**Hand-over note: visit to a builder of small loading machines**

They sell their machines to small workshops from a catalogue. Each has a level carriage on a rack. They want a geared servo motor with its pinion, under one order number, that bolts straight to the machine. About 1,000 a year.

**Duty**
- Feed force 245 N (25 kg) all day, 600 N when accelerating, reversing all day.
- At least 0.35 m/s, endless both ways.
- Crash stop: 1,095 N on a tooth, with 100 N along the shaft.
- No more than 0.5 mm play at the rack.
- Hall up to 40 °C, dust and splashes: IP54.

**Must fit**
- Rack: module 2.5, 20°, 20 mm wide.
- Machine bracket: a flat face 14 mm behind the rack's rear edge. On its centre line, M8 threads 56 and 75 mm from the rack's pitch line. 6 mm dowels at 50 mm (13 to one side of the line) and 78 mm (13 to the other).
- Their 230 V servo amplifier: 140 W motor, current limit 2 A, inputs for a resolver and a temperature sensor.
- Their cables: M23 × 1 plugs, six-pole power and twelve-pole signal.
- Motor and gearbox must be exchangeable singly. Between them: IEC FT65 (spigot 50, four M5 on 65, shaft 9 × 20). Gearbox output: shaft 12 × 25, spigot 32, four M5 on 40.

**Limits**
- 330 mm long, 120 wide, 140 high, without cable plugs; 4 kg.
- Works cost no more than 450 euros.

**Our means:** as any drive maker, we have sheet-metal work, assembly, winding, painting, heat treatment, machining, grinding and gear cutting. Regular suppliers do castings, forgings, sintered parts, mouldings, profiles, rubber, magnets, bearings and connectors.

# The design

## What the rack asks of the shaft

A 14-tooth pinion of module 2.5 has a pitch radius of 17.5 mm. The loads become:

- all day: 245 N × 0.0175 m = 4.3 Nm
- accelerating: 600 N × 0.0175 m = 10.5 Nm
- crash stop: 1,095 N × cos 20° × 0.0175 m = 18 Nm

The 140 W motor gives 0.45 Nm at 3,000 rpm. A ratio of 13.73 at an assumed 75% efficiency turns that into 4.6 Nm at 218 rpm, which is 263 N and 0.40 m/s at the rack.

## Choices weighed

| Question | Taken | Rejected | Why it loses |
|---|---|---|---|
| Pinion | 14 teeth | 12 teeth | 15 mm radius at 218 rpm gives 0.34 m/s |
| | | 20 teeth | 245 N × 0.025 m = 6.1 Nm, above 4.6 |
| Reduction | geared | direct drive | 9.5 times the torque needs about 9.5 times the 56 mm core: 530 mm |
| Gearbox | two planetary stages in line | right-angle | a 164 mm motor lies across the 120 × 140 mm room |
| | | one planetary stage | in the same ring, the sun shrinks to 32.2 / 12.73 = 2.5 mm |
| Support | separate arm | arm in one with the gearbox housing | the standard output face is lost |
| Terminal housing | cut from a profile | die casting | a dearer tool, and the seats still need turning |

The last choice follows from the cost aim at 1,000 a year.

## Holding the drive beside the rack

A profile shift of 0.2 keeps the pinion free of undercut and puts the rack's pitch line 18 mm from the axis. The arm's M8 holes therefore lie 38 and 57 mm from the axis.

The arm is a 40 × 15 mm steel bar, stepped to 10.5 mm at the gearbox. At full thickness its screw heads would stand in the pinion. With the step they clear pinion and rack by 0.75 mm. The pinion's 20 mm hub passes through a 24 mm bore.

In a crash stop, the 1,029 N along the rack acts 63.5 mm from the middle of the dowels, which are 38.2 mm apart. The turning moment alone gives 1.7 kN a dowel. With the direct force the worse one carries about 2.2 kN, or 41 MPa over its 9 mm depth.

## An overhung pinion on a 12 mm shaft

The teeth's middle lies 24 mm ahead of the output face. Two 6201 bearings sit 19 mm apart. The front one takes 1,095 × 49 / 19 = 2.8 kN, against a static rating of 3.1 kN. That is tight, but the next size with a 12 mm bore is 37 mm across and would cut into the given M5 threads.

Bending at the front bearing is 1,095 × 30 / 169.6 mm³ = 194 MPa, or about 215 MPa with the torque, before notch effects, against a yield point of about 750 MPa for 42CrMo4 heat-treated at the carrier's thickness of 31 mm. When reversing at 600 N along the rack, the circlip groove sees 638 × 24.6 / 149 = 105 MPa. With the torque and a notch factor of 3.5 that becomes about 425 MPa, under a fatigue limit of about 500. Shaft and second carrier are one piece, so no joint between them carries 18 Nm.

## Two like stages in one ring

Each stage has a 17-tooth sun, three 14-tooth planets and the 46-tooth ring, all of module 0.7: (1 + 46/17)² = 13.73. One broached ring serves both stages, and all six planets are alike. This saves a joint, a broaching set-up and part numbers. Teeth are thinned by only 0.03 mm, to limit the play.

The ring is 52 mm across, so the motor flange's screws can be reached beside it: their counterbores begin 27.5 mm from the axis, and the ring ends at 26.

The planet pins are the limit. At 12 Nm each carries 12,000 / (3 × 11.2) = 357 N at 4.6 mm from the carrier, which would give 261 MPa in a 4 mm pin. The pinion's side force tilts the carrier and loads the pins unequally. We estimate 515 MPa in the worst 4 mm pin, against a fatigue limit of about 410 MPa in reversal. The pins are therefore 5 mm thick. If they share the load as thinner ones would, the worst one sees 515 × 10.5 / 12 × (4 / 5)³ = 231 MPa when reversing at 10.5 Nm. Stiffer pins draw more of the uneven load, though. At most the tilt bends them as far as it would the thinner ones, and its 254 MPa grow with the thickness: (261 × (4 / 5)³ + 254 × 5 / 4) × 10.5 / 12 = 395 MPa. That is only 4% under the limit, too little for an estimate: the carrier's tilt, and how it loads pins and teeth, must be worked out before release.

The planets keep a rim of 1.7 mm under teeth 1.6 mm high, which raises the stress at the tooth roots by about 16%. At 395 MPa a pin carries 1,054 N, half of it from each mesh. With a form factor of 4.4 the roots see 527 / (9 × 0.7) × 4.4 × 1.16 = 427 MPa, against about 600 for case-hardened teeth bent both ways. The wider bores rub away about 3% more of the power, at a friction of 0.1. Taken off the 263 N, that would still leave 255.

## A fanless motor behind a standard flange

The stator has twelve slots, and the four-pole rotor carries sixteen magnets. A glass bandage holds them and leaves a 0.5 mm air gap. The rotor is split into four packs, each turned 7.5° from the last, to even out the magnets' pull on the teeth.

We calculate 0.57 Nm an ampere. The 0.8 A rated current gives 0.45 Nm, and 2 A gives 0.57 × 2 × 13.73 × 0.75 = 11.7 Nm at the output, or 670 N at the rack.

A 6001 bearing locates the rotor in front. A wave washer loads the 6000 at the rear. The resolver sits behind it under its own cover.

## Leads and plugs

Angled M23 receptacles lie side by side with their barrels to the rear, so that the cables leave along the motor. With straight ones, the customer's plugs and cables would stand up from the motor.

Inside, leads rise through a window in the terminal housing to three keyed plugs for phases with earth, resolver and sensor. The earth pin makes contact first. The earth lead ends on its own screw in bare metal. No lead inside the drive moves.

## Pieces and how they are made

| Pieces | Material | Process | What it asks of the shape |
|---|---|---|---|
| Pinion | C45 | turned, hobbed, broached, teeth hardened | keyway runs right through |
| Torque arm | S235 | milled from flat bar | plain bar outline |
| Output shaft, first carrier | 42CrMo4 | turned, reamed | pin holes go through |
| Ring gear | 42CrMo4 | turned, broached, hardened | end seats wider than the tooth roots |
| Planets, two suns | 16MnCr5 | hobbed, case-hardened, ground | sun neck and stub below the roots |
| Bearing housing, adapter, shields, end cap | 6061-T6 | turned, drilled | bearing seats cut with their spigots |
| Motor tube | 6061-T6 | turned, painted | a shoulder stops the stator |
| Cover tube | 6063-T6 | drawn tube, faced | constant wall |
| Terminal housing | 6063-T6 | extrusion, turned, milled | bosses run along the profile |
| Connector plate | 6061-T6 | laser-cut, tapped | flat |
| Stator and rotor sheets | M400-50A | stamped | 112,000 of each a year carry the dies |
| Motor shaft | C45 | turned, ground | seats step down from the middle |
| Balancing discs | brass | turned | plain rings |
| End washer, two spacers | 11SMnPb30 | turned | short round shapes |
| Thrust washers | spring steel | laser-cut | lugs in the ring's tooth gaps |
| Plate and cover gaskets, grommets | NBR | die-cut | flat |

Bearings, seals, magnets, resolver, receptacles, plugs, pins, keys and screws are bought.

## Building it and taking it apart

1. Wind the stator and shrink the motor tube over it. A guide rod later clocks it to the terminal housing and front shield.
2. Build the rotor with the resolver's rotor and the front shield, then press on the input sun. The presses bear on the shaft's ends, so that no bearing takes their force.
3. Guide the rotor in on a centre against the magnets' pull, and close the motor with four tie screws.
4. Fit and set the resolver, close its cover, and connect the plugs.
5. Build the gearbox from the output end. Its housing is heated to 100 °C for the bearings. Grease is dosed between the planets for life.
6. Bolt motor and gearbox together, then fit arm, key, pinion and end washer.

Four M5 screws release the motor. Its sun comes away with it, and gearbox and pinion stay on the machine.

## Check against the brief

| Target | Verdict |
|---|---|
| 245 N all day | to be tested; 263 N by calculation, or 255 N with the wider planet bores' friction, but efficiency and temperatures are not measured |
| 600 N accelerating, reversing all day | to be tested; 670 N is reached by calculation, or 650 N with the wider planet bores' friction, but the force that speeds up the rotor itself is still to be taken off, once the buyer names the acceleration; the worst planet pin sees 231 to 395 MPa when reversing at 10.5 Nm, which may leave as little as 4% to its fatigue limit |
| 0.35 m/s, endless | met, 0.40 m/s |
| Crash stop, 1,095 N and 100 N | to be tested; the front bearing has about 10% in hand radially, and the worst pin is estimated at 400 to 680 MPa |
| Play 0.5 mm | to be tested; estimated 0.24 mm from the gears and 0.1 mm at the rack |
| 40 °C, IP54 | to be tested; the shaft seal may reach 120 °C, so it is FKM |
| Rack, bracket, M23 plugs, both standard faces | met; bracket face 14 mm behind the pinion, dowels at 32 + 18 = 50 and 60 + 18 = 78 mm, six and twelve poles, both faces drawn to the sizes given |
| Motor and gearbox exchangeable singly | met; four M5 screws part them, but a new motor needs an input sun pressed on first |
| 230 V, 140 W, 2 A | to be tested; torque per ampere is calculated, and the buyer has yet to say whether the amplifier takes a 7 V, 10 kHz resolver, a KTY 83-110 sensor and our pin order |
| 330 × 120 × 140 mm | met, 292.5 × 106 × 124 mm |
| 4 kg | met by estimate, 3.5 kg |
| 1,000 a year | met by the processes chosen |
| 450 euros | not costed, so open until parts and hours are priced; the profile housing, single ring and like planets serve it |

Two trade-offs remain. The tie-screw holes leave only 0.8 mm of wall in the front shield's rear spigot, and 0.4 mm at its coned tip; the heads bear in the 80 mm flange. There is no brake and the gears can be driven backwards, so the drive suits level axes only.

design.py (build123d, millimetres) builds the pieces and their assembly, and ends with product, the parts list, where each made piece names the folder of its shop programs. Its other words: bodies: what moves as one, the first standing still; joins: how the copies of a body hold; joints: a tree, each at 0 in the pose drawn; couples: gears, screws, belts and cables; cables: drawn only; order: each copy with the way it comes from, and how far; show: about six seconds of the product at work; stands: false if it is held, hung or bolted down; mounted: what a wall, door or bench holds; planet: wheels on a carrier; part_of: the larger machine; yearly: how many are made in a year; spec: the ratings, loads, sizes and flows of such a product; drives: what moves each axis; tools: tool points with their payload; tolerances: datums, sizes and fits that matter, by piece. Part 1 of 3:

FILE: design.py
"""Servo gearmotor: magnet motor with resolver, two-stage 13.73:1 planetary gearbox, torque arm and pinion.

Round pieces are built about their own z axis, which is the product's x; their y axis points up.
A turned outline is a list of corners (diameter, z) or (diameter, z, chamfer), from the pinion end to the rear.
"""
import math

from build123d import *


# Stations along the axis, from the gearbox's output face
AXIS_HEIGHT = 40
RING_X, ADAPTER_X, FLANGE_X, SHIELD_X, TUBE_X = 24, 62, 73, 91, 102
HOUSING_X, REAR_SHIELD_X, COVER_X, CAP_X, END_X = 154, 215.5, 221.5, 251.5, 255
GEARBOX_D, FLANGE_D, TUBE_D, MOTOR_D = 52, 80, 63.5, 65
EDGE, LEAD_IN = 0.3, 0.5  # chamfers of free edges and of seats
PILOT_PLAY = 0.04  # off the diameter of a spigot
CLEARANCE = {2.5: 2.9, 3: 3.4, 4: 4.5, 5: 5.5}  # ISO 273 medium
PITCH = {2.5: 0.45, 3: 0.5, 4: 0.7, 5: 0.8}  # ISO 261 coarse
SQUARE, DIAGONAL = (0, 90, 180, 270), (45, 135, 225, 315)

# Pinion and torque arm
PINION_MODULE, PINION_TEETH, PINION_SHIFT, PINION_BACKLASH = 2.5, 14, 0.2, 0.1
PINION_FRONT, PINION_WIDTH = -34, 20
PINION_HUB_D = 20
OUTPUT_TURN = 9  # of the keyway's tooth, from the top toward the arm's leg
END_WASHER_D, END_WASHER_T = 20, 3.5
END_WASHER_PILOT = 2  # enters the pinion's bore
ARM_WIDTH, ARM_T, ARM_PAD_T = 40, 15, 10.5
ARM_REACH, ARM_HEEL, ARM_STEP, ARM_R, ARM_BEVEL = 66, 21, 21.5, 2.5, 2
# The machine's bracket lies on the leg's rear face, and the rack passes the arm's heel, flush with the pinion's rear face
ARM_HOLES, ARM_HOLE_D = (38, 57), 8.5  # from the axis, for the machine's M8 screws
ARM_DOWELS, ARM_DOWEL_D, ARM_DOWEL_DEPTH = ((-32, 13), (-60, -13)), 6, 9  # H7, for the machine's ISO 8734 dowels, which take the tooth force
ARM_BORE = 24

# Output face of the 52 mm gearbox series: shaft 12 x 25, spigot 32, four M5 on 40
SHAFT_D, SHAFT_LENGTH, SHAFT_PLAY = 12, 25, 0.02
SPIGOT_D, SPIGOT_H, MOUNT_CIRCLE, MOUNT_DEPTH = 32, 2.7, 40, 11
KEY_W, KEY_LENGTH, KEY_X, KEYWAY_SHAFT, KEYWAY_HUB = 4, 16, -14.5, 2.5, 1.8  # DIN 6885 A
SHAFT_END_THREAD = 12  # depth of the M4

# Sealed bearings (bore, diameter, width), circlips DIN 471 and DIN 472, shim DIN 988
OUTPUT_BEARING, FRONT_BEARING, REAR_BEARING = (12, 32, 10), (12, 28, 8), (10, 26, 8)  # 6201, 6001, 6000
OUTPUT_BEARING_D, OUTPUT_BEARING_W = OUTPUT_BEARING[1:]
BEARING_D, BEARING_W = FRONT_BEARING[1:]
REAR_BEARING_BORE, REAR_BEARING_D = REAR_BEARING[:2]
SHOULDER_D, OUTPUT_LIP_D, LIP_D = 17, 27, 24
OUTPUT_SEAT_D = OUTPUT_BEARING_D - 0.02  # the middle of N7, so that the carrier stays centred in the ring when the aluminium is warm; lip and circlip locate the front bearing
BEARING_SEAT_D = BEARING_D - 0.01  # M7, for aluminium that runs warm; with the journal it takes 0.01 of the C3 clearance of 0.018
REAR_SEAT_D = REAR_BEARING_D + 0.02  # the outer ring slides against the wave washer
JOURNAL_D, REAR_JOURNAL_D = SHAFT_D + 0.005, REAR_BEARING_BORE + 0.005  # k5
OUTPUT_BEARINGS_X = (1, 20)  # the front one takes 2.6 times the tooth force: 1.9 kN at 12 N m and 2.8 kN at 18, of a static rating of 3.1
SHIM_D, SHIM_T = 18, 0.5  # its thickness is chosen at assembly
SHAFT_CLIP_T, SHAFT_GROOVE_D, SHAFT_GROOVE_W = 1, 11.5, 1.1
OUTPUT_CLIP, BORE_CLIP = (33.7, 5.4, 3.2, 6.6, 2.5), (29.4, 4.8, 2.9, 5.4, 2)  # groove diameter, lug, back, gap, eye
BORE_CLIP_T, BORE_GROOVE_W = 1.2, 1.3
WAVE_HEIGHT = 1.4
OUTPUT_CLIP_X = OUTPUT_BEARINGS_X[0] - SHIM_T - SHAFT_CLIP_T
SPACER_X, OUTPUT_SHOULDER_X = (x + OUTPUT_BEARING_W for x in OUTPUT_BEARINGS_X)

# Planetary stages, both alike; the shifts close both meshes at the pins' radius
MODULE, SUN_TEETH, PLANET_TEETH, RING_TEETH = 0.7, 17, 14, 46
SUN_SHIFT, PLANET_SHIFT, BACKLASH, PRESSURE_ANGLE = 0.25, 0.3, 0.03, 20
STAGE_RATIO = 1 + RING_TEETH / SUN_TEETH
RATIO = STAGE_RATIO**2
RING_TIP_D = 31.6  # tips cut back, clear of the planets' root fillets
PIN_RADIUS, PIN_D, PIN_LENGTH, PLANET_ANGLES = 11.2, 5, 14, (0, 120, 240)
PIN_HOLE_D = PIN_D - 0.03  # reamed undersize, so that the pins are tight
PLANET_W, PLANET_BORE, FLOAT = 9, PIN_D + 0.05, 0.1
CARRIER_D, CARRIER_T, OUTPUT_CARRIER_X = 31, 5, OUTPUT_SHOULDER_X + 0.7
THRUST_D, THRUST_BORE, THRUST_T = 31.2, 14.5, 0.5
THRUST_LUG_W, THRUST_LUG_SPAN = 0.7, 33  # two lugs stand in the ring's tooth gaps, so that no washer turns on the aluminium adapter
# The gearbox is packed for life with 2.7 g of low-friction gear grease (lithium soap in PAO, with MoS2, NLGI 1), which fills about a quarter of its free room
STAGE_PITCH = CARRIER_T + PLANET_W + THRUST_T + 3 * FLOAT
FIRST_CARRIER_X = OUTPUT_CARRIER_X + STAGE_PITCH
STUB_D, STUB_GRIP = 10, 0.04  # ground stub of the second sun
SECOND_SUN_W = STAGE_PITCH - CARRIER_T - 2 * FLOAT
THRUST_FACE_X = FIRST_CARRIER_X + STAGE_PITCH
RING_SEAT_D, RING_SEAT_DEPTHS = 37, (OUTPUT_SHOULDER_X - RING_X + 0.2, ADAPTER_X - THRUST_FACE_X + FLOAT)  # front, rear
RING_PILOT_D = RING_SEAT_D - 0.02  # h7: it centres the ring on the output bearings
GEAR_SCREW_CIRCLE, GEAR_SCREW_SEAT, GEAR_SCREW_DEPTH = 43, 19, 8.5
DOWEL_D, DOWEL_LENGTH, DOWEL_ANGLE, DOWEL_DEPTH = 3, 8, 22.5, 4.5
DOWEL_TIGHT, DOWEL_FREE = DOWEL_D - 0.03, DOWEL_D + 0.1  # the spigots centre the ring, and the dowels only clock it
INPUT_SUN_X, INPUT_SUN_W, SUN_NECK_D, SUN_HUB_D = FIRST_CARRIER_X + CARRIER_T + 3 * FLOAT, PLANET_W, 10, 15
SUN_CONE_X, SUN_HUB_X, SUN_BORE_X = 67.5, 70.5, 70
SUN_BORE = 8.99  # ground H6: tight on every 9 k6 motor shaft
SUN_MOUTH_D, SUN_MOUTH_DEPTH = 9.1, 4  # the hub turns freely on the shaft until its keyway has found the key
SUN_RELIEF = (12.2, SUN_BORE_X + 0.7, 2)  # chip room at the keyway's end: diameter, from, width
SEAL_D, SEAL_W, SEAL_X = 26, 7, 72
ADAPTER_BORE, ADAPTER_POCKET_D = 18, 44

# Motor flange IEC FT65 (B14, C80): spigot 50, four M5 on 65, shaft 9 x 20 with a key 3 x 3 x 14
FLANGE_CIRCLE, FLANGE_COUNTERBORE, FLANGE_SCREW_SEAT = 65, 10, 7
MOTOR_SPIGOT_D, MOTOR_SPIGOT_H = 50, 2.5
MOTOR_SHAFT_D, MOTOR_SHAFT_LENGTH, MOTOR_SHAFT_GRIP = 9, 20, 0.01
MOTOR_KEY_W, MOTOR_KEY_LENGTH, MOTOR_KEY_X, MOTOR_KEYWAY_SHAFT, MOTOR_KEYWAY_HUB = 3, 14, 80, 1.8, 1.4  # DIN 6885 A

# Stator: twelve slots, four poles, 2 x 100 turns a phase: 0.57 N m an ampere, 105 V at 3,000 rpm
WIRE_D = 0.355
STACK_X, SHEET_T, SHEETS = 121, 0.5, 112
STACK_LENGTH = SHEETS * SHEET_T
STACK_END = STACK_X + STACK_LENGTH
STATOR_D, STATOR_BORE, SHRINK = 58, 30, 0.1
SLOTS, TOOTH_W, SLOT_GAP, SLOT_LIP, SLOT_TOP, SLOT_FLOOR = 12, 3.8, 2, 15.8, 16.5, 21.3
SLOT_ANGLES = [(k + 0.5) * 360 / SLOTS for k in range(SLOTS)]
LINER_T, LINER_CUFF = 0.25, 3  # the cuff is the creepage to the stack
# The heads lie in two tiers with phase paper between them. Each has 19 mm2 for 12.6 mm2 of enamelled wire, and so has its neck.
HEAD_RADIUS, HEAD_W, HEAD_GAP, HEAD_H, HEAD_OVERHANG = 16.7, 2.75, 6, 13, 11  # the overhang is in degrees beyond a slot's middle
HEAD_RADII = (HEAD_RADIUS, HEAD_RADIUS + HEAD_W + LINER_T)
NECK_H, PAPER_W, LINK_D, LINK_RISE = 5, 9, 1.2, 1.6
TAPE_W, TAPE_T, TAPE_LAP = 11, 0.3, 1.2  # the tape laps over the head's end
PHASE_ANGLES = (15, 255, 135)  # U, V, W in this order turn the shaft clockwise, seen from the pinion (IEC 60034-8)
TIE_CIRCLE, TIE_ANGLES, TIE_NOTCH, TIE_SEAT_X = 53, (30, 150, 210, 330), 3.6, 100.5
TIE_LENGTH, TIE_THREAD = 105, 18
ROD_ANGLE, ROD_LENGTH, ROD_DEPTH = 270, 102, 6  # a guide rod on the tie circle clocks stack and front shield to the housing, in one way only
SHIELD_SPIGOT_H, SHIELD_RECESS_D, SHIELD_RECESS_X, TUBE_SPIGOT_D = 5, 48, 104.5, 61
TUBE_LAND_D = 57  # its rear face is the stack's shoulder
FRONT_O_RING, REAR_O_RING = (1.5, 1.2, 2, 1.8), (1, 0.75, 1.4, 3.6)  # cord; the groove's depth, width and distance from the mouth
FRONT_O_LEAD, REAR_O_LEAD = (1.1, 20), (1.8, 15)  # lead-in: length, degrees

# Rotor
FRONT_BEARING_X, REAR_BEARING_X = 93, 199
CORE_D, CORE_BORE, CORE_GRIP, CORE_NOTCH_W = 23, 15, 0.03, 3.1
POLES, MAGNET_D, MAGNET_ARC, LUG_W, LUG_H = 4, 28.4, 63, 5.1, 1
# Four packs, each a quarter of a slot pitch on from the last, bring the cogging under 1% of the rated torque. Each sits on the key by another notch.
PACKS = 4
PACK_SHEETS, PACK_LENGTH = SHEETS // PACKS, STACK_LENGTH / PACKS
PACK_SKEWS = [(k - (PACKS - 1) / 2) * 360 / SLOTS / PACKS for k in range(PACKS)]
CORE_NOTCHES = [pole - skew for pole, skew in zip(SQUARE, PACK_SKEWS)]
BANDAGE_D, DISC_T = 29, 3
DISC_BORE = CORE_BORE - 0.02  # reamed undersize, so that the brass stays tight on a hot rotor
SHAFT_COLLAR_D, SHAFT_WAIST_D = 17, 12.5

# Terminal housing and connector plate
BLOCK_X, BLOCK_W, BLOCK_TOP, BLOCK_R, BLOCK_BLEND = 185, 55, 41.6, 4, 8
CORNER_PILOT, CORNER_RUN_OUT, CORNER_WITNESS = 1, 25, 0.03  # of the cutter that rounds the block's corners
CORNER_PATH, CORNER_DEPTH = (BLOCK_W + CORNER_PILOT) / 2 + CORNER_WITNESS, BLOCK_R - CORNER_WITNESS
PLATE_W, PLATE_T, PLATE_R, PLATE_SCREWS = 56, 4, 4, 41
GASKET_T, GASKET_FITTED, PLATE_THREAD_DEPTH = 1, 0.8, 9.5
PLATE_Z = BLOCK_TOP + GASKET_FITTED
POCKET_W, POCKET_LENGTH, POCKET_R, POCKET_FLOOR = 31, 47, 6.5, 37
WINDOW_X, WINDOW_W, WINDOW_LENGTH, WINDOW_FOOT = 189, 20, 36, 22  # the leads' way up
CAVITY_D, BOSS_D, BOSS_BLEND, BOSS_X = 57.5, 6.2, 1.5, 199  # bosses for the tie screws, the rear screws and the rod, behind the winding head
EARTH_X, EARTH_Y, EARTH_DEPTH = 173.5, 17.5, 6.5  # on the pocket's floor, which is left bare
TERMINAL_T, LOCK_WASHER_T = 0.75, 0.8
SERRATED_T = 0.5  # the washers under the plate screws bite the bare plate, and earth it

# Rear shield
HUB_D, HUB_X = 34, 197
SHAFT_HOLE_D = 21  # it passes the resolver's rotor, and leaves the wave washer its whole seat
LEAD_HOLE_D, LEAD_HOLE_RADIUS = 8.5, 23.8  # the way for the resolver's leads and their plug
SLEEVE_BORE, SLEEVE_LENGTH = 7.5, 30  # it guides them past the hub into the window

# M23 x 1 angled receptacles, 25 mm flange
SOCKET_Y, SOCKET_W, SOCKET_SCREWS, SOCKET_FLANGE_T = 14, 25, 19.8, 2.5
SOCKET_GASKET_T, SOCKET_GASKET_FITTED = 0.5, 0.4
SOCKET_Z = PLATE_Z + PLATE_T + SOCKET_GASKET_FITTED
SOCKET_AXIS, SOCKET_TOP, SOCKET_COLLAR_H, SOCKET_NECK_H = 25.2, 37.2, 11, 16
HOOD_END, HOOD_CHAMFER, BARREL_D, BARREL_X, BARREL_END = 21, 5.5, 23, 25.5, 37
HOOD_SCREW_X, HOOD_BROW, BROW_ARC = -8.5, 0.7, 76
SOCKET_BORE, BARREL_BORE, INSERT_X, INSERT_LENGTH = 16, 19.5, 16, 12
POWER_PINS = [(5.2, 210 + 60 * k) for k in range(6)]  # radius, angle
SIGNAL_PINS = [(6.2, 40 * k - 30) for k in range(9)] + [(2.3, 90 + 120 * k) for k in range(3)]
POWER_PIN_D, SIGNAL_PIN_D = 2, 1
EARTH_PIN, EARTH_LEAD, EARTH_TAIL = 3, 1.5, 2  # the earth pin makes first, and its tail carries the spring that earths the shell

# Keyed plugs between the motor's leads and the receptacles' tails, upright in the bases: columns, rows, pitch, mated length, (x, y, foot)
PHASE_PLUG = (2, 2, 3, 20, (1, SOCKET_Y, 43.5))
RESOLVER_PLUG = (2, 3, 1.25, 11, (2.5, -SOCKET_Y, 50))
SENSOR_PLUG = (1, 2, 1.25, 11, (-3.5, -SOCKET_Y, 50))
PLUG_WALL, PLUG_LATCH = 0.6, 0.8
PLUG_BODY, PLUG_NOSE = 0.4, 0.7  # shares of the mated length, at which the plug's body and its nose end
GROMMET_T, GROMMET_GRIP, GROMMET_R, GROMMET_Z = 2, 0.5, 0.5, 58.5  # rubber discs hold the mated plugs in the bases' necks

# Resolver, size 15, and its cover
COVER_BORE, COVER_SPIGOT_H = 59, 2.5
RESOLVER_D, RESOLVER_LENGTH, RESOLVER_STEP, RESOLVER_BODY_D = 37, 16, 6, 33.5
RESOLVER_ROTOR_D, RESOLVER_BORE, RESOLVER_GAP = 20, 9.5, 0.3
RING_GROOVE_D, RING_GROOVE_W = 8.5, 8.2  # for the tolerance ring
CLEAT_D, CLEAT_T, CLEAT_HEEL = 9, 2, 0.3  # the resolver's flange stands proud by the heel, so that the cleats squeeze it
RESOLVER_SEAT_X = COVER_X + COVER_SPIGOT_H
CLEAT_X = RESOLVER_SEAT_X + CLEAT_HEEL
RESOLVER_X = CLEAT_X - RESOLVER_STEP
CLAMP_CIRCLE, CLAMP_ANGLES, CAP_CIRCLE, CAP_ANGLES = 43, (0, 120, 240), 50, (60, 180, 300)
CAP_SEAT_X = END_X - 2.8
SEALING_RING_T, SEALING_SEAT_D = 1, 6.5  # under the heads of the tie screws and the cap screws

# Blank rating labels: from x, to x, from angle, to angle
GEARBOX_LABEL, MOTOR_LABEL, LABEL_T = (25.5, 58, 28, 150), (108, 153, 38, 170), 0.15


def tip_diameter(module, teeth, shift):
    return module * (teeth + 2 + 2 * shift)


def lead_in(diameter, end, length, angle):
    """The two corners of a cone that leads a spigot's rear end into its O-ring."""
    return [(diameter, end - length), (diameter - 2 * length * math.tan(math.radians(angle)), end)]


# Turned outlines: (outside, inside)
PINION_REAR = PINION_FRONT + PINION_WIDTH
PINION_D = tip_diameter(PINION_MODULE, PINION_TEETH, PINION_SHIFT)
SUN_D, PLANET_D = tip_diameter(MODULE, SUN_TEETH, SUN_SHIFT), tip_diameter(MODULE, PLANET_TEETH, PLANET_SHIFT)
PINION = (
    [(PINION_D, PINION_FRONT, 0.8), (PINION_D, PINION_REAR, 0.8), (PINION_HUB_D, PINION_REAR), (PINION_HUB_D, OUTPUT_CLIP_X, LEAD_IN)],
    [(SHAFT_D, PINION_FRONT, LEAD_IN), (SHAFT_D, OUTPUT_CLIP_X, EDGE)],
)
END_WASHER = (
    [(END_WASHER_D, 0, LEAD_IN), (END_WASHER_D, END_WASHER_T, EDGE), (SHAFT_D - 0.1, END_WASHER_T), (SHAFT_D - 0.1, END_WASHER_T + END_WASHER_PILOT, EDGE)],
    [(CLEARANCE[4], 0, 2.25), (CLEARANCE[4], END_WASHER_T + END_WASHER_PILOT)],  # countersunk for ISO 10642 M4
)
BEARING_HOUSING = (
    [(SPIGOT_D - PILOT_PLAY, -SPIGOT_H, EDGE), (SPIGOT_D - PILOT_PLAY, 0), (GEARBOX_D, 0, LEAD_IN), (GEARBOX_D, RING_X, EDGE),
     (RING_PILOT_D, RING_X), (RING_PILOT_D, OUTPUT_SHOULDER_X, EDGE)],
    [(OUTPUT_LIP_D, -SPIGOT_H, EDGE), (OUTPUT_LIP_D, OUTPUT_BEARINGS_X[0]), (OUTPUT_SEAT_D, OUTPUT_BEARINGS_X[0]), (OUTPUT_SEAT_D, OUTPUT_SHOULDER_X, LEAD_IN)],
)
OUTPUT_SHAFT = (
    [(SHAFT_D - SHAFT_PLAY, -SHAFT_LENGTH, LEAD_IN), (SHAFT_D - SHAFT_PLAY, OUTPUT_CLIP_X + 0.5), (JOURNAL_D, OUTPUT_CLIP_X + 0.6), (JOURNAL_D, OUTPUT_SHOULDER_X),
     (SHOULDER_D, OUTPUT_SHOULDER_X), (SHOULDER_D, OUTPUT_CARRIER_X), (CARRIER_D, OUTPUT_CARRIER_X, EDGE), (CARRIER_D, OUTPUT_CARRIER_X + CARRIER_T, EDGE)],
    [],
)
SPACER_LENGTH = OUTPUT_BEARINGS_X[1] - SPACER_X
BEARING_SPACER = ([(SHOULDER_D, 0, EDGE), (SHOULDER_D, SPACER_LENGTH, EDGE)], [(SHAFT_D + 0.2, 0, EDGE), (SHAFT_D + 0.2, SPACER_LENGTH, EDGE)])
RING_LENGTH = ADAPTER_X - RING_X
RING_TEETH_FROM, RING_TEETH_TO = RING_SEAT_DEPTHS[0], RING_LENGTH - RING_SEAT_DEPTHS[1]
RING_GEAR = (
    [(GEARBOX_D, 0, EDGE), (GEARBOX_D, RING_LENGTH, EDGE)],
    [(RING_SEAT_D, 0, EDGE), (RING_SEAT_D, RING_TEETH_FROM), (RING_TIP_D, RING_TEETH_FROM), (RING_TIP_D, RING_TEETH_TO), (RING_SEAT_D, RING_TEETH_TO), (RING_SEAT_D, RING_LENGTH, EDGE)],
)
SEAM_W, SEAM_DEPTH = 0.5, 0.2
RING_SEAM = (GEARBOX_D - 2 * SEAM_DEPTH, (RING_LENGTH - SEAM_W) / 2, SEAM_W)
PLANET = ([(PLANET_D, 0, EDGE), (PLANET_D, PLANET_W, EDGE)], [(PLANET_BORE, 0, EDGE), (PLANET_BORE, PLANET_W, EDGE)])
FIRST_CARRIER = ([(CARRIER_D, 0, EDGE), (CARRIER_D, CARRIER_T, EDGE)], [(STUB_D, 0, LEAD_IN), (STUB_D, CARRIER_T, EDGE)])
SECOND_SUN = ([(SUN_D, -SECOND_SUN_W, EDGE), (SUN_D, 0, EDGE), (STUB_D + STUB_GRIP, 0), (STUB_D + STUB_GRIP, CARRIER_T - 2 * FLOAT, LEAD_IN)], [])
INPUT_SUN = (
    [(SUN_D, INPUT_SUN_X, LEAD_IN), (SUN_D, INPUT_SUN_X + INPUT_SUN_W), (SUN_NECK_D, INPUT_SUN_X + INPUT_SUN_W), (SUN_NECK_D, SUN_CONE_X),
     (SUN_HUB_D, SUN_HUB_X), (SUN_HUB_D, SHIELD_X, EDGE)],
    [(0, SUN_BORE_X - 1.6), (SUN_BORE, SUN_BORE_X), (SUN_BORE, SHIELD_X - SUN_MOUTH_DEPTH), (SUN_MOUTH_D, SHIELD_X - SUN_MOUTH_DEPTH), (SUN_MOUTH_D, SHIELD_X, LEAD_IN)],
)
ADAPTER_RECESS_X = SHIELD_X - MOTOR_SPIGOT_H - 0.5
ADAPTER = (
    [(RING_SEAT_D - PILOT_PLAY, THRUST_FACE_X, EDGE), (RING_SEAT_D - PILOT_PLAY, ADAPTER_X),
     (GEARBOX_D, ADAPTER_X, EDGE), (GEARBOX_D, FLANGE_X), (FLANGE_D, FLANGE_X, LEAD_IN), (FLANGE_D, SHIELD_X, EDGE)],
    [(ADAPTER_BORE, THRUST_FACE_X, LEAD_IN), (ADAPTER_BORE, SEAL_X), (SEAL_D, SEAL_X), (SEAL_D, SEAL_X + SEAL_W + 1, LEAD_IN), (ADAPTER_POCKET_D, SEAL_X + SEAL_W + 1),
     (ADAPTER_POCKET_D, ADAPTER_RECESS_X), (MOTOR_SPIGOT_D, ADAPTER_RECESS_X), (MOTOR_SPIGOT_D, SHIELD_X, LEAD_IN)],
)
FRONT_SHIELD = (
    [(MOTOR_SPIGOT_D - PILOT_PLAY, SHIELD_X - MOTOR_SPIGOT_H, EDGE), (MOTOR_SPIGOT_D - PILOT_PLAY, SHIELD_X), (FLANGE_D, SHIELD_X, EDGE), (FLANGE_D, TUBE_X, LEAD_IN),
     (STATOR_D - PILOT_PLAY, TUBE_X), *lead_in(STATOR_D - PILOT_PLAY, TUBE_X + SHIELD_SPIGOT_H, *FRONT_O_LEAD)],
    [(LIP_D, SHIELD_X - MOTOR_SPIGOT_H, LEAD_IN), (LIP_D, FRONT_BEARING_X), (BEARING_SEAT_D, FRONT_BEARING_X), (BEARING_SEAT_D, SHIELD_RECESS_X, LEAD_IN),
     (SHIELD_RECESS_D, SHIELD_RECESS_X), (SHIELD_RECESS_D, TUBE_X + SHIELD_SPIGOT_H, EDGE)],
)
TUBE_NOSE_D = TUBE_SPIGOT_D - PILOT_PLAY - SHRINK  # turned smaller by its swell, in place of a skim after the stack is shrunk in
TUBE_LAND_X = TUBE_X + SHIELD_SPIGOT_H + 1
MOTOR_TUBE = (
    [(TUBE_D, TUBE_X, EDGE), (TUBE_D, HOUSING_X), (TUBE_NOSE_D, HOUSING_X), *lead_in(TUBE_NOSE_D, STACK_END, *REAR_O_LEAD)],
    [(STATOR_D, TUBE_X, LEAD_IN), (STATOR_D, TUBE_LAND_X), (TUBE_LAND_D, TUBE_LAND_X), (TUBE_LAND_D, STACK_X), (STATOR_D, STACK_X), (STATOR_D, STACK_END, EDGE)],
)
MOTOR_SHAFT_END = RESOLVER_X + RESOLVER_LENGTH + 1
MOTOR_SHAFT = (
    [(MOTOR_SHAFT_D + MOTOR_SHAFT_GRIP, SHIELD_X - MOTOR_SHAFT_LENGTH, LEAD_IN), (MOTOR_SHAFT_D + MOTOR_SHAFT_GRIP, SHIELD_X), (JOURNAL_D, SHIELD_X, 0.2),
     (JOURNAL_D, FRONT_BEARING_X + BEARING_W), (SHAFT_COLLAR_D, FRONT_BEARING_X + BEARING_W, EDGE), (SHAFT_COLLAR_D, STACK_X - DISC_T, EDGE), (CORE_BORE + CORE_GRIP, STACK_X - DISC_T),
     (CORE_BORE + CORE_GRIP, STACK_END + DISC_T + 1), (SHAFT_WAIST_D, STACK_END + DISC_T + 3), (SHAFT_WAIST_D, REAR_BEARING_X), (REAR_JOURNAL_D, REAR_BEARING_X),
     (REAR_JOURNAL_D, RESOLVER_X - 2), (RESOLVER_BORE - PILOT_PLAY, RESOLVER_X - 1), (RESOLVER_BORE - PILOT_PLAY, MOTOR_SHAFT_END, LEAD_IN)],
    [],
)
BALANCING_DISC = ([(MAGNET_D, 0, EDGE), (MAGNET_D, DISC_T, EDGE)], [(DISC_BORE, 0, EDGE), (DISC_BORE, DISC_T, EDGE)])
RESOLVER_SPACER_LENGTH = RESOLVER_X - REAR_BEARING_X - BEARING_W
RESOLVER_SPACER = (
    [(SHAFT_WAIST_D + 1, 0, EDGE), (SHAFT_WAIST_D + 1, RESOLVER_SPACER_LENGTH, EDGE)],
    [(REAR_BEARING_BORE + 0.2, 0, EDGE), (REAR_BEARING_BORE + 0.2, RESOLVER_SPACER_LENGTH, EDGE)],
)
HOUSING_END = REAR_SHIELD_X - GASKET_FITTED
HOUSING_RECESS_X = REAR_SHIELD_X - COVER_SPIGOT_H
BEARING_FLOOR_X = REAR_BEARING_X + BEARING_W + WAVE_HEIGHT
SWING_D, INSIDE_BOSSES_D = 104, TIE_CIRCLE - BOSS_D - 1  # they clear the block's corners and the bosses
HOUSING = (
    [(MOTOR_D, HOUSING_X, EDGE), (MOTOR_D, BLOCK_X - BLOCK_W / 2), (SWING_D, BLOCK_X - BLOCK_W / 2), (SWING_D, BLOCK_X + BLOCK_W / 2), (MOTOR_D, BLOCK_X + BLOCK_W / 2), (MOTOR_D, HOUSING_END, EDGE)],
    [(TUBE_SPIGOT_D, HOUSING_X, EDGE), (TUBE_SPIGOT_D, STACK_END + 0.5), (STATOR_D + 0.5, STACK_END + 0.5), (STATOR_D + 0.5, BOSS_X), (INSIDE_BOSSES_D, BOSS_X),
     (INSIDE_BOSSES_D, HOUSING_RECESS_X), (COVER_BORE, HOUSING_RECESS_X), (COVER_BORE, HOUSING_END, EDGE)],
)
REAR_SHIELD = (
    [(HUB_D, HUB_X, LEAD_IN), (HUB_D, HOUSING_RECESS_X), (COVER_BORE - PILOT_PLAY, HOUSING_RECESS_X, EDGE), (COVER_BORE - PILOT_PLAY, REAR_SHIELD_X), (MOTOR_D, REAR_SHIELD_X, EDGE),
     (MOTOR_D, COVER_X, EDGE), (COVER_BORE - 0.1, COVER_X), (COVER_BORE - 0.1, RESOLVER_SEAT_X, EDGE)],
    [(REAR_SEAT_D, HUB_X, LEAD_IN), (REAR_SEAT_D, BEARING_FLOOR_X), (SHAFT_HOLE_D, BEARING_FLOOR_X), (SHAFT_HOLE_D, RESOLVER_X - 1.5), (RESOLVER_D - 5, RESOLVER_X - 1.5),
     (RESOLVER_D - 5, RESOLVER_X), (RESOLVER_D, RESOLVER_X), (RESOLVER_D, RESOLVER_SEAT_X, EDGE)],
)
COVER_TUBE = (
    [(MOTOR_D, COVER_X + GASKET_FITTED, EDGE), (MOTOR_D, CAP_X - GASKET_FITTED, EDGE)],
    [(COVER_BORE, COVER_X + GASKET_FITTED, EDGE), (COVER_BORE, CAP_X - GASKET_FITTED, EDGE)],
)
END_CAP = ([(COVER_BORE - 0.1, CAP_X - COVER_SPIGOT_H, EDGE), (COVER_BORE - 0.1, CAP_X), (MOTOR_D, CAP_X, EDGE), (MOTOR_D, END_X, 0.8)], [])

# Grooves: (diameter of the floor, from, width)
OUTPUT_SHAFT_GROOVE = (SHAFT_GROOVE_D, OUTPUT_CLIP_X, SHAFT_GROOVE_W)
HOUSING_CLIP_GROOVE = (OUTPUT_CLIP[0], SPACER_X, BORE_GROOVE_W)
SHIELD_CLIP_GROOVE = (BORE_CLIP[0], FRONT_BEARING_X + BEARING_W, BORE_GROOVE_W)
MOTOR_SHAFT_GROOVE = (SHAFT_GROOVE_D, FRONT_BEARING_X - SHAFT_GROOVE_W, SHAFT_GROOVE_W)
TOLERANCE_GROOVE = (RING_GROOVE_D, RESOLVER_X + (RESOLVER_LENGTH - RING_GROOVE_W) / 2, RING_GROOVE_W)
TUBE_O_GROOVE, HOUSING_O_GROOVE = (
    (bore + 2 * depth, mouth + start, width) for bore, mouth, (_, depth, width, start) in ((STATOR_D, TUBE_X, FRONT_O_RING), (TUBE_SPIGOT_D, HOUSING_X, REAR_O_RING))
)

# Keys: (the shaft's diameter, the middle's x, length, width, depth in the shaft)
OUTPUT_KEY = (SHAFT_D, KEY_X, KEY_LENGTH, KEY_W, KEYWAY_SHAFT)
SUN_KEY = (MOTOR_SHAFT_D, MOTOR_KEY_X, MOTOR_KEY_LENGTH, MOTOR_KEY_W, MOTOR_KEYWAY_SHAFT)
CORE_KEY = (CORE_BORE, STACK_X + STACK_LENGTH / 2, STACK_LENGTH, MOTOR_KEY_W, MOTOR_KEYWAY_SHAFT)
SUN_KEYWAY_X = SUN_RELIEF[1] + SUN_RELIEF[2] / 2

BASE = (Align.CENTER, Align.CENTER, Align.MIN)
TOP = (Align.CENTER, Align.CENTER, Align.MAX)


def polar(radius, angle):
    return radius * math.cos(math.radians(angle)), radius * math.sin(math.radians(angle))


def bolt_circle(diameter, angles):
    return [polar(diameter / 2, angle) for angle in angles]


def square(side):
    return [(x * side / 2, y * side / 2) for x, y in ((1, 1), (-1, 1), (-1, -1), (1, -1))]


def contour(outside, inside):
    """The closed half section of a turned piece, as (radius, z), with its chamfers."""
    corners = outside + (inside[::-1] or [(0, outside[-1][1])])
    if not inside or inside[0][0] == 0:
        corners.append((0, outside[0][1]))
    spots, points = [Vector(c[0] / 2, c[1]) for c in corners], []
    for k, (corner, spot) in enumerate(zip(corners, spots)):
        beside = (spots[k - 1], spots[(k + 1) % len(spots)])
        points += [spot + (other - spot).normalized() * corner[2] for other in beside] if len(corner) == 3 else [spot]
    return [(p.X, p.Y) for p in points]


def section(outside, inside):
    with BuildSketch(Plane.XZ) as half:
        with BuildLine():
            Polyline(*contour(outside, inside), close=True)
        make_face()
    return half.sketch


def groove(floor, start, width, beyond):
    """The half section of a groove, from its floor to the diameter beyond."""
    low, high = sorted((floor, beyond))
    return section([(high, start), (high, start + width)], [(low, start), (low, start + width)])


def key_seat(diameter, middle, length, width, depth):
    """The floor of a shaft's keyway, which opens toward +x."""
    with BuildSketch(Plane((diameter / 2 - depth, 0, middle), x_dir=(0, 0, 1), z_dir=(1, 0, 0))) as floor:
        SlotOverall(length, width)
    return floor.sketch


def blind_hole(d, depth, tapped=False):
    """The room of a blind hole down from z = 0; a tapped one is drilled three pitches deeper, at the core size."""
    core, drilled = (d - PITCH[d], depth + 3 * PITCH[d]) if tapped else (d, depth)
    steps = [(d / 2, 0), (d / 2, -depth), (core / 2, -depth)] if tapped else [(d / 2, 0)]
    with BuildPart() as room:
        with BuildSketch(Plane.XZ):
            with BuildLine():
                Polyline((0, 0), *steps, (core / 2, -drilled), (0, -drilled - 0.3 * core), close=True)
            make_face()
        revolve(axis=Axis.Z)
    return room.part


def on_face(z, points, rear):
    """Places for holes that enter a rear face or a front face at z."""
    return [Location((x, y, z), (0 if rear else 180, 0, 0)) for x, y in points]


def flank(module, teeth, shift, backlash, low, high):
    """An involute flank from radius low to high, as (radius, degrees off the tooth's middle)."""
    alpha = math.radians(PRESSURE_ANGLE)
    base = module * teeth / 2 * math.cos(alpha)
    involute = lambda angle: math.tan(angle) - angle
    half = (math.pi / 2 + 2 * shift * math.tan(alpha) - backlash / module) / teeth + involute(alpha)
    start = max(low, base)
    radii = [start + (high - start) * (k / 5) ** 1.5 for k in range(6)]
    return [(r, math.degrees(half - involute(math.acos(base / r)))) for r in radii]


def gear_sketch(module, teeth, shift, backlash, root_d=None, tip_d=None):
    """A spur gear with a tooth on +x."""
    root = (root_d or module * (teeth - 2.5 + 2 * shift)) / 2
    tip = (tip_d or tip_diameter(module, teeth, shift) + 0.02) / 2
    side, pitch = flank(module, teeth, shift, backlash, root, tip), 360 / teeth
    foot = side[0][1]
    with BuildSketch() as wheel:
        with BuildLine():
            for middle in (k * pitch for k in range(teeth)):
                rising, falling = ([polar(r, middle + way * a) for r, a in side] for way in (-1, 1))
                Spline(rising)
                ThreePointArc(rising[-1], polar(tip, middle), falling[-1])
                Spline(falling)
                if side[0][0] > root:  # the root is rounded from the base circle down
                    ease = foot + (pitch / 2 - foot) * 0.22
                    low = root + (side[0][0] - root) * 0.25
                    Spline(falling[0], polar(low, middle + ease), polar(root, middle + pitch / 2), polar(low, middle + pitch - ease), polar(side[0][0], middle + pitch - foot))
                else:
                    ThreePointArc(falling[0], polar(root, middle + pitch / 2), polar(root, middle + pitch - foot))
        make_face()
    return wheel.sketch


def tooth_gaps(module, teeth, shift, backlash):
    """What the hob takes out of a blank."""
    with BuildSketch() as gaps:
        Circle(tip_diameter(module, teeth, shift) / 2 + module)
        add(gear_sketch(module, teeth, shift, backlash), mode=Mode.SUBTRACT)
    return gaps.sketch


def ring_tooth_outline():
    """The broach's section for the ring gear, with a tooth gap on +x."""
    side = flank(MODULE, RING_TEETH, PLANET_SHIFT, -BACKLASH, RING_TIP_D / 2, MODULE * (RING_TEETH + 2.5 + 2 * PLANET_SHIFT) / 2)
    side = [side[k] for k in (0, 2, 3, 4, 5)]
    return [polar(r, k * 360 / RING_TEETH + way * a) for k in range(RING_TEETH) for way in (-1, 1) for r, a in side[::-way]]


# ---- Output end


def make_pinion():
    with BuildPart() as pinion:
        revolve(section(*PINION), Axis.Z)
        extrude(Plane.XY.offset(PINION_FRONT) * tooth_gaps(PINION_MODULE, PINION_TEETH, PINION_SHIFT, PINION_BACKLASH), PINION_WIDTH, mode=Mode.SUBTRACT)
        with BuildSketch(Plane.XY.offset(PINION_FRONT)):  # keyway
            Rectangle(SHAFT_D / 2 + KEYWAY_HUB, KEY_W, align=(Align.MIN, Align.CENTER))
        extrude(amount=OUTPUT_CLIP_X - PINION_FRONT, mode=Mode.SUBTRACT)
    return pinion.part


def make_end_washer():
    with BuildPart() as washer:
        revolve(section(*END_WASHER), Axis.Z)
    return washer.part


def make_torque_arm():
    with BuildPart() as arm:
        with BuildSketch(Plane.XY.offset(-ARM_T)) as bar:
            with Locations(((ARM_HEEL - ARM_REACH) / 2, 0)):
                Rectangle(ARM_HEEL + ARM_REACH, ARM_WIDTH)
            fillet(bar.vertices(), ARM_R)
        extrude(amount=ARM_T)
        with Locations((-ARM_STEP, 0, -ARM_PAD_T)):  # room for the screw heads behind the pinion
            Box(2 * ARM_WIDTH, ARM_WIDTH, ARM_T, align=(Align.MIN, Align.CENTER, Align.MAX), mode=Mode.SUBTRACT)
        with BuildSketch(Plane.YZ):  # bevels along the leg's front edges
            with Locations([(side * ARM_WIDTH / 2, -ARM_T) for side in (-1, 1)]):
                RegularPolygon(ARM_BEVEL, 4)
        extrude(amount=-ARM_REACH, mode=Mode.SUBTRACT)
        CounterBoreHole(ARM_BORE / 2, SPIGOT_D / 2, SPIGOT_H + EDGE)  # seat on the gearbox's spigot
        chamfer(arm.edges().filter_by(GeomType.CIRCLE).group_by(Axis.Z)[-1].sort_by(SortBy.RADIUS)[-1], LEAD_IN)
        with Locations(bolt_circle(MOUNT_CIRCLE, DIAGONAL)):
            Hole(CLEARANCE[5] / 2)
        with Locations([(-reach, 0) for reach in ARM_HOLES]):
            Hole(ARM_HOLE_D / 2)
        with Locations(on_face(0, ARM_DOWELS, rear=True)):
            add(blind_hole(ARM_DOWEL_D, ARM_DOWEL_DEPTH), mode=Mode.SUBTRACT)
    return arm.part


# ---- Gearbox


def make_bearing_housing():
    with BuildPart() as housing:
        revolve(section(*BEARING_HOUSING), Axis.Z)
        revolve(groove(*HOUSING_CLIP_GROOVE, OUTPUT_LIP_D), Axis.Z, mode=Mode.SUBTRACT)
        with Locations(on_face(0, bolt_circle(MOUNT_CIRCLE, DIAGONAL), rear=False)):
            add(blind_hole(5, MOUNT_DEPTH, tapped=True), mode=Mode.SUBTRACT)
        with Locations(on_face(0, bolt_circle(GEAR_SCREW_CIRCLE, SQUARE), rear=False)):
            CounterBoreHole(CLEARANCE[3] / 2, 3, GEAR_SCREW_SEAT)
        with Locations(on_face(RING_X, bolt_circle(GEAR_SCREW_CIRCLE, [DOWEL_ANGLE]), rear=True)):
            add(blind_hole(DOWEL_TIGHT, DOWEL_DEPTH), mode=Mode.SUBTRACT)
    return housing.part


def make_output_shaft():  # one piece with the second carrier
    with BuildPart() as shaft:
        revolve(section(*OUTPUT_SHAFT), Axis.Z)
        revolve(groove(*OUTPUT_SHAFT_GROOVE, SHOULDER_D), Axis.Z, mode=Mode.SUBTRACT)
        extrude(key_seat(*OUTPUT_KEY), KEY_W, dir=(1, 0, 0), mode=Mode.SUBTRACT)
        with Locations(on_face(-SHAFT_LENGTH, [(0, 0)], rear=False)):
            add(blind_hole(4, SHAFT_END_THREAD, tapped=True), mode=Mode.SUBTRACT)
        with Locations(bolt_circle(2 * PIN_RADIUS, PLANET_ANGLES)):
            Hole(PIN_HOLE_D / 2)
    return shaft.part


def make_bearing_spacer():
    with BuildPart() as spacer:
        revolve(section(*BEARING_SPACER), Axis.Z)
    return spacer.part


def make_ring_gear():
    with BuildPart() as ring:
        revolve(section(*RING_GEAR), Axis.Z)
        revolve(groove(*RING_SEAM, GEARBOX_D + 1), Axis.Z, mode=Mode.SUBTRACT)
        with BuildSketch():  # teeth, for both stages
            Polygon(*ring_tooth_outline(), align=None)
        extrude(amount=RING_LENGTH, mode=Mode.SUBTRACT)
        with Locations(bolt_circle(GEAR_SCREW_CIRCLE, SQUARE)):
            Hole(CLEARANCE[3] / 2)
        dowel = bolt_circle(GEAR_SCREW_CIRCLE, [DOWEL_ANGLE])
        with Locations(on_face(0, dowel, rear=False) + on_face(RING_LENGTH, dowel, rear=True)):
            add(blind_hole(DOWEL_FREE, DOWEL_DEPTH), mode=Mode.SUBTRACT)
    return ring.part


def make_planet():
    with BuildPart() as planet:
        revolve(section(*PLANET), Axis.Z)
        extrude(tooth_gaps(MODULE, PLANET_TEETH, PLANET_SHIFT, BACKLASH), PLANET_W, mode=Mode.SUBTRACT)
    return planet.part


def make_first_carrier():
    with BuildPart() as carrier:
        revolve(section(*FIRST_CARRIER), Axis.Z)
        with Locations(bolt_circle(2 * PIN_RADIUS, PLANET_ANGLES)):
            Hole(PIN_HOLE_D / 2)
    return carrier.part


def make_second_sun():
    with BuildPart() as sun:
        revolve(section(*SECOND_SUN), Axis.Z)
        extrude(tooth_gaps(MODULE, SUN_TEETH, SUN_SHIFT, BACKLASH), -SECOND_SUN_W, mode=Mode.SUBTRACT)
    return sun.part


def make_input_sun():  # the neck lets the hob run out, and the hub is the lip seal's land
    with BuildPart() as sun:
        revolve(section(*INPUT_SUN), Axis.Z)
        extrude(Plane.XY.offset(INPUT_SUN_X) * tooth_gaps(MODULE, SUN_TEETH, SUN_SHIFT, BACKLASH), INPUT_SUN_W, mode=Mode.SUBTRACT)
        revolve(groove(*SUN_RELIEF, MOTOR_SHAFT_D - 1), Axis.Z, mode=Mode.SUBTRACT)
        with BuildSketch(Plane.XY.offset(SUN_KEYWAY_X)):
            Rectangle(MOTOR_SHAFT_D / 2 + MOTOR_KEYWAY_HUB, MOTOR_KEY_W, align=(Align.MIN, Align.CENTER))
        extrude(amount=SHIELD_X - SUN_KEYWAY_X, mode=Mode.SUBTRACT)
    return sun.part


def make_thrust_washer():
    with BuildPart() as washer:
        with BuildSketch():
            Circle(THRUST_D / 2)
            Rectangle(THRUST_LUG_SPAN, THRUST_LUG_W)
            Circle(THRUST_BORE / 2, mode=Mode.SUBTRACT)
        extrude(amount=THRUST_T)
    return washer.part


def make_adapter():
    with BuildPart() as adapter:
        revolve(section(*ADAPTER), Axis.Z)
        with Locations(on_face(FLANGE_X, bolt_circle(FLANGE_CIRCLE, DIAGONAL), rear=False)):
            CounterBoreHole(CLEARANCE[5] / 2, FLANGE_COUNTERBORE / 2, FLANGE_SCREW_SEAT)
        with Locations(on_face(ADAPTER_X, bolt_circle(GEAR_SCREW_CIRCLE, SQUARE), rear=False)):
            add(blind_hole(3, GEAR_SCREW_DEPTH, tapped=True), mode=Mode.SUBTRACT)
        with Locations(on_face(ADAPTER_X, bolt_circle(GEAR_SCREW_CIRCLE, [DOWEL_ANGLE]), rear=False)):
            add(blind_hole(DOWEL_TIGHT, DOWEL_DEPTH), mode=Mode.SUBTRACT)
    return adapter.part


# ---- Motor


ROD_PLACE = bolt_circle(TIE_CIRCLE, [ROD_ANGLE])
STACK_NOTCHES = [(angle, TIE_NOTCH) for angle in TIE_ANGLES] + [(ROD_ANGLE, DOWEL_FREE)]


def make_front_shield():
    with BuildPart() as shield:
        revolve(section(*FRONT_SHIELD), Axis.Z)
        revolve(groove(*SHIELD_CLIP_GROOVE, LIP_D), Axis.Z, mode=Mode.SUBTRACT)
        with Locations(on_face(SHIELD_X, bolt_circle(FLANGE_CIRCLE, DIAGONAL), rear=False)):  # M5 through
            Hole(2.5)
        with Locations(on_face(SHIELD_X, bolt_circle(TIE_CIRCLE, TIE_ANGLES), rear=False)):
            CounterBoreHole(CLEARANCE[3] / 2, SEALING_SEAT_D / 2, TIE_SEAT_X - SHIELD_X)
        with Locations(on_face(TUBE_X + SHIELD_SPIGOT_H, ROD_PLACE, rear=True)):
            add(blind_hole(DOWEL_FREE, SHIELD_SPIGOT_H), mode=Mode.SUBTRACT)
    return shield.part


def make_motor_tube():
    with BuildPart() as tube:
        revolve(section(*MOTOR_TUBE), Axis.Z)
        revolve(groove(*TUBE_O_GROOVE, STATOR_D - 1), Axis.Z, mode=Mode.SUBTRACT)
    return tube.part


def slot_corners(inset=0.0):
    """The winding room of a slot on +x, between teeth with parallel sides."""
    half = math.pi / SLOTS
    width = lambda x: x * math.tan(half) - (TOOTH_W / 2 + inset) / math.cos(half)
    top, floor = SLOT_TOP + inset, SLOT_FLOOR - inset
    return [(top, -width(top)), (floor, -width(floor)), (floor, width(floor)), (top, width(top))]


def slot_sketch(inset=0.0):
    with BuildSketch() as slot:
        Polygon(*slot_corners(inset), align=None)
        fillet(slot.vertices().group_by(Axis.X)[-1], 1 - inset)
    return slot.sketch


SLOT_MOUTH = [(SLOT_TOP, slot_corners()[3][1]), (SLOT_LIP, SLOT_GAP / 2), (STATOR_BORE / 2 - 1, SLOT_GAP / 2)]


def whole_slot(inset=0.0):
    """A slot on +x with the slopes under the tooth tips."""
    upper = [slot_corners()[2], *SLOT_MOUTH[:2]]
    with BuildSketch() as slot:
        Polygon(*upper, *[(x, -y) for x, y in upper[::-1]], align=None)
        fillet(slot.vertices().group_by(Axis.X)[-1], 1)
        if inset:
            offset(amount=-inset, kind=Kind.INTERSECTION)
    return slot.sketch

def make_stator_sheet():  # from strip with a bonding varnish, and baked as a stack
    with BuildPart() as sheet:
        with BuildSketch():
            Circle((STATOR_D + SHRINK) / 2)
            Circle(STATOR_BORE / 2, mode=Mode.SUBTRACT)
            with PolarLocations(0, SLOTS, SLOT_ANGLES[0]):
                add(slot_sketch(), mode=Mode.SUBTRACT)
                Polygon(*SLOT_MOUTH, *[(x, -y) for x, y in SLOT_MOUTH[::-1]], align=None, mode=Mode.SUBTRACT)
            for angle, width in STACK_NOTCHES:
                with Locations(polar(TIE_CIRCLE / 2 + width, angle)):
                    SlotCenterToCenter(2 * width, width, rotation=angle, mode=Mode.SUBTRACT)
        extrude(amount=SHEET_T)
    return sheet.part


def make_slot_liner():  # a U, open at the slot's mouth
    with BuildPart() as liner:
        with BuildSketch(Plane.XY.offset(-LINER_CUFF)):
            add(whole_slot())
            add(whole_slot(LINER_T), mode=Mode.SUBTRACT)
            Rectangle(2 * SLOT_TOP, SLOT_GAP, mode=Mode.SUBTRACT)
        extrude(amount=STACK_LENGTH + 2 * LINER_CUFF)
    return liner.part


def make_slot_wedge():  # slid in under the heads after winding, to close the liner
    with BuildPart() as wedge:
        with BuildSketch(Plane.XY.offset(-LINER_CUFF)):
            add(whole_slot(LINER_T))
            Rectangle(2 * SLOT_TOP, 2 * SLOT_TOP, mode=Mode.INTERSECT)
        extrude(amount=STACK_LENGTH + 2 * LINER_CUFF)
    return wedge.part


def make_phase_winding():
    """Two full-pitch coils in series, one with its heads in each tier, so that the three phases are alike; each coil is drawn as one bundle"""
    span, foot = 360 / POLES, LINER_CUFF + 0.05
    radial = lambda angle: Plane.XZ.rotated((0, 0, angle))
    with BuildPart() as winding:
        with BuildSketch(Plane.XY.offset(-foot - 0.2)):
            with PolarLocations(0, POLES):
                add(slot_sketch(LINER_T))
        extrude(amount=STACK_LENGTH + 2 * (foot + 0.2))
        for start, inner in zip((0, 2 * span), HEAD_RADII):
            outer = inner + HEAD_W
            neck = [(HEAD_RADIUS, foot), (max(outer, SLOT_FLOOR), foot), (outer, NECK_H), (outer, HEAD_GAP + 1), (inner, HEAD_GAP + 1), (inner, NECK_H)]
            for face, way in ((0, -1), (STACK_LENGTH, 1)):
                for slot in (start, start + span):  # the wires leave the slots for their own tier
                    with BuildSketch(radial(slot - HEAD_OVERHANG)):
                        Polygon(*[(r, face + way * z) for r, z in neck[::way]], align=None)
                    revolve(axis=Axis.Z, revolution_arc=2 * HEAD_OVERHANG)
                with BuildSketch(radial(start - HEAD_OVERHANG)):
                    with Locations((inner + HEAD_W / 2, face + way * (HEAD_GAP + HEAD_H) / 2)):
                        RectangleRounded(HEAD_W, HEAD_H - HEAD_GAP, 0.4)
                revolve(axis=Axis.Z, revolution_arc=span + 2 * HEAD_OVERHANG)
        # The sleeved link between the coils rises from the inner tier, and steps over the phase paper
        top, first, second = STACK_LENGTH + HEAD_H + LINK_RISE, HEAD_RADII[1] - LINER_T - LINK_D - 0.1, HEAD_RADII[1] + 0.1
        for angle, arc, radius, width, low in ((span, 4, first, LINK_D, top - 2), (span, span, first, LINK_D, top),
                                               (2 * span, 4, first, second - first + LINK_D, top), (2 * span, 4, second, LINK_D, top - 2)):
            with BuildSketch(radial(angle - 2)):
                with Locations((radius, low)):
                    Rectangle(width, top + LINK_D - low, align=(Align.MIN, Align.MIN))
            revolve(axis=Axis.Z, revolution_arc=arc)
    return winding.part


def make_head_tape():  # wound round the outer tier, and lapped over its end at z = 0
    bore = 2 * (HEAD_RADII[1] + HEAD_W)
    with BuildPart() as tape:
        revolve(section([(bore + 2 * TAPE_T, -TAPE_W), (bore + 2 * TAPE_T, TAPE_T)], [(bore, -TAPE_W), (bore, 0), (bore - 2 * TAPE_LAP, 0), (bore - 2 * TAPE_LAP, TAPE_T)]), Axis.Z)
    return tape.part


def make_sleeve(bore, diameter, length):
    with BuildPart() as sleeve:
        with BuildSketch():
            Circle(diameter / 2)
            Circle(bore / 2, mode=Mode.SUBTRACT)
        extrude(amount=length)
    return sleeve.part


def make_bead(d, length):
    """A sleeved sensor or splice, along x"""
    with BuildPart() as bead:
        Box(length, d, d, align=BASE)
        fillet(bead.edges(), 0.3 * d)
    return bead.part


def make_motor_shaft():
    with BuildPart() as shaft:
        revolve(section(*MOTOR_SHAFT), Axis.Z)
        for cut in (MOTOR_SHAFT_GROOVE, TOLERANCE_GROOVE):
            revolve(groove(*cut, SHOULDER_D), Axis.Z, mode=Mode.SUBTRACT)
        for key in (SUN_KEY, CORE_KEY):
            extrude(key_seat(*key), MOTOR_KEY_W, dir=(1, 0, 0), mode=Mode.SUBTRACT)
    return shaft.part


def make_rotor_sheet():  # the lugs space the magnets, and each notch keys one pack
    with BuildPart() as sheet:
        with BuildSketch():
            Circle(CORE_D / 2)
            with PolarLocations(CORE_D / 2, POLES, 45):
                Rectangle(2 * LUG_H, LUG_W)
            Circle(CORE_BORE / 2, mode=Mode.SUBTRACT)
            with Locations([Rot(0, 0, angle) * Pos(CORE_BORE / 2, 0) for angle in CORE_NOTCHES]):
                Rectangle(2 * MOTOR_KEYWAY_HUB, CORE_NOTCH_W, mode=Mode.SUBTRACT)
        extrude(amount=SHEET_T)
    return sheet.part


def make_balancing_disc():
    with BuildPart() as disc:
        revolve(section(*BALANCING_DISC), Axis.Z)
    return disc.part


def make_magnet():
    with BuildPart() as magnet:
        with BuildSketch(Plane.XZ.rotated((0, 0, -MAGNET_ARC / 2))):
            with Locations((CORE_D / 2 + 0.03, 0.05)):
                Rectangle((MAGNET_D - CORE_D) / 2 - 0.03, PACK_LENGTH - 0.1, align=(Align.MIN, Align.MIN))
        revolve(axis=Axis.Z, revolution_arc=MAGNET_ARC)
    return magnet.part


def upright(height, x=BLOCK_X):
    """A level plane at that height above the axis, in a round piece's coordinates; its x runs along the axis."""
    return Plane((0, height, x), x_dir=(0, 0, 1), z_dir=(0, 1, 0))


def housing_outline(stock=0.0):
    """The outside of the extrusion: a tube with a block on top."""
    with BuildSketch() as outline:
        Circle(MOTOR_D / 2)
        Rectangle(BLOCK_W, BLOCK_TOP + stock, align=(Align.CENTER, Align.MIN))
        fillet([v for v in outline.vertices() if 1 < v.Y < BLOCK_TOP - 1], BLOCK_BLEND)
    return outline.sketch


def housing_hollow():
    """The inside of the extrusion, with five bosses"""
    with BuildSketch() as hollow:
        Circle(CAVITY_D / 2)
        with Locations(bolt_circle(TIE_CIRCLE, TIE_ANGLES) + ROD_PLACE):
            Circle(BOSS_D / 2, mode=Mode.SUBTRACT)
        fillet([v for v in hollow.vertices() if math.hypot(v.X, v.Y) > CAVITY_D / 2 - 0.01 and abs(v.Y) > 1], BOSS_BLEND)
    return hollow.sketch


def corner_relief():
    """What rounds an upright corner of the block: z is out of the end face, and it runs out at y = 0."""
    reach = BLOCK_R + CORNER_PILOT / 2
    with BuildSketch(Plane.XZ) as half:
        Rectangle(reach, BLOCK_R + 1, align=(Align.MIN, Align.MIN))
        with Locations((reach, 0)):
            Circle(BLOCK_R, mode=Mode.SUBTRACT)
    with BuildPart() as room:
        revolve(half.sketch, Axis.Z)
        extrude(half.sketch, -BLOCK_TOP, dir=(0, -1, 0))
        mirror(about=Plane.YZ)
    return room.part


def make_terminal_housing():
    ends = ((BLOCK_X - BLOCK_W / 2, -1), (BLOCK_X + BLOCK_W / 2, 1))
    with BuildPart() as housing:
        revolve(section([HOUSING[0][0], HOUSING[0][-1]], []), Axis.Z)
        extrude(Plane.XY.offset(BLOCK_X) * housing_outline(), BLOCK_W / 2, both=True)
        extrude(Plane.XY.offset(HOUSING_X) * housing_hollow(), HOUSING_END - HOUSING_X, mode=Mode.SUBTRACT)
        with BuildSketch(Plane.XZ):  # seats for the motor tube and the rear shield
            with BuildLine():
                Polyline((0, HOUSING_END), *contour([(MOTOR_D, HOUSING_X), (MOTOR_D, HOUSING_END)], HOUSING[1])[2:], (0, HOUSING_X), close=True)
            make_face()
        revolve(axis=Axis.Z, mode=Mode.SUBTRACT)
        revolve(groove(*HOUSING_O_GROOVE, STATOR_D), Axis.Z, mode=Mode.SUBTRACT)
        # The block's round corners run out above the collars
        with Locations([Location((side * CORNER_PATH, CORNER_RUN_OUT, x - way * CORNER_DEPTH), (0, 90 - 90 * way, 0)) for x, way in ends for side in (-1, 1)]):
            add(corner_relief(), mode=Mode.SUBTRACT)
        with BuildSketch(upright(BLOCK_TOP)):
            RectangleRounded(POCKET_W, POCKET_LENGTH, POCKET_R)
        extrude(amount=POCKET_FLOOR - BLOCK_TOP, mode=Mode.SUBTRACT)
        with BuildSketch(upright(BLOCK_TOP, WINDOW_X)):
            SlotOverall(WINDOW_LENGTH, WINDOW_W, rotation=90)
        extrude(amount=WINDOW_FOOT - BLOCK_TOP, mode=Mode.SUBTRACT)
        with Locations(on_face(HOUSING_RECESS_X, bolt_circle(TIE_CIRCLE, TIE_ANGLES), rear=True)):  # M3 through, for a screw from each end
            Hole(1.5)
        with Locations(on_face(HOUSING_RECESS_X, ROD_PLACE, rear=True)):
            Hole(DOWEL_TIGHT / 2)
        with Locations([upright(BLOCK_TOP) * Pos(x, y) for x, y in square(PLATE_SCREWS)]):
            add(blind_hole(4, PLATE_THREAD_DEPTH, tapped=True), mode=Mode.SUBTRACT)
        with Locations(upright(POCKET_FLOOR, EARTH_X) * Pos(0, EARTH_Y)):
            add(blind_hole(3, EARTH_DEPTH, tapped=True), mode=Mode.SUBTRACT)
    return housing.part


SOCKET_PLACES = [(0, SOCKET_Y), (0, -SOCKET_Y)]  # power, feedback
SOCKET_SCREW_PLACES = [(x + u, y + v) for x, y in SOCKET_PLACES for u, v in square(SOCKET_SCREWS)]
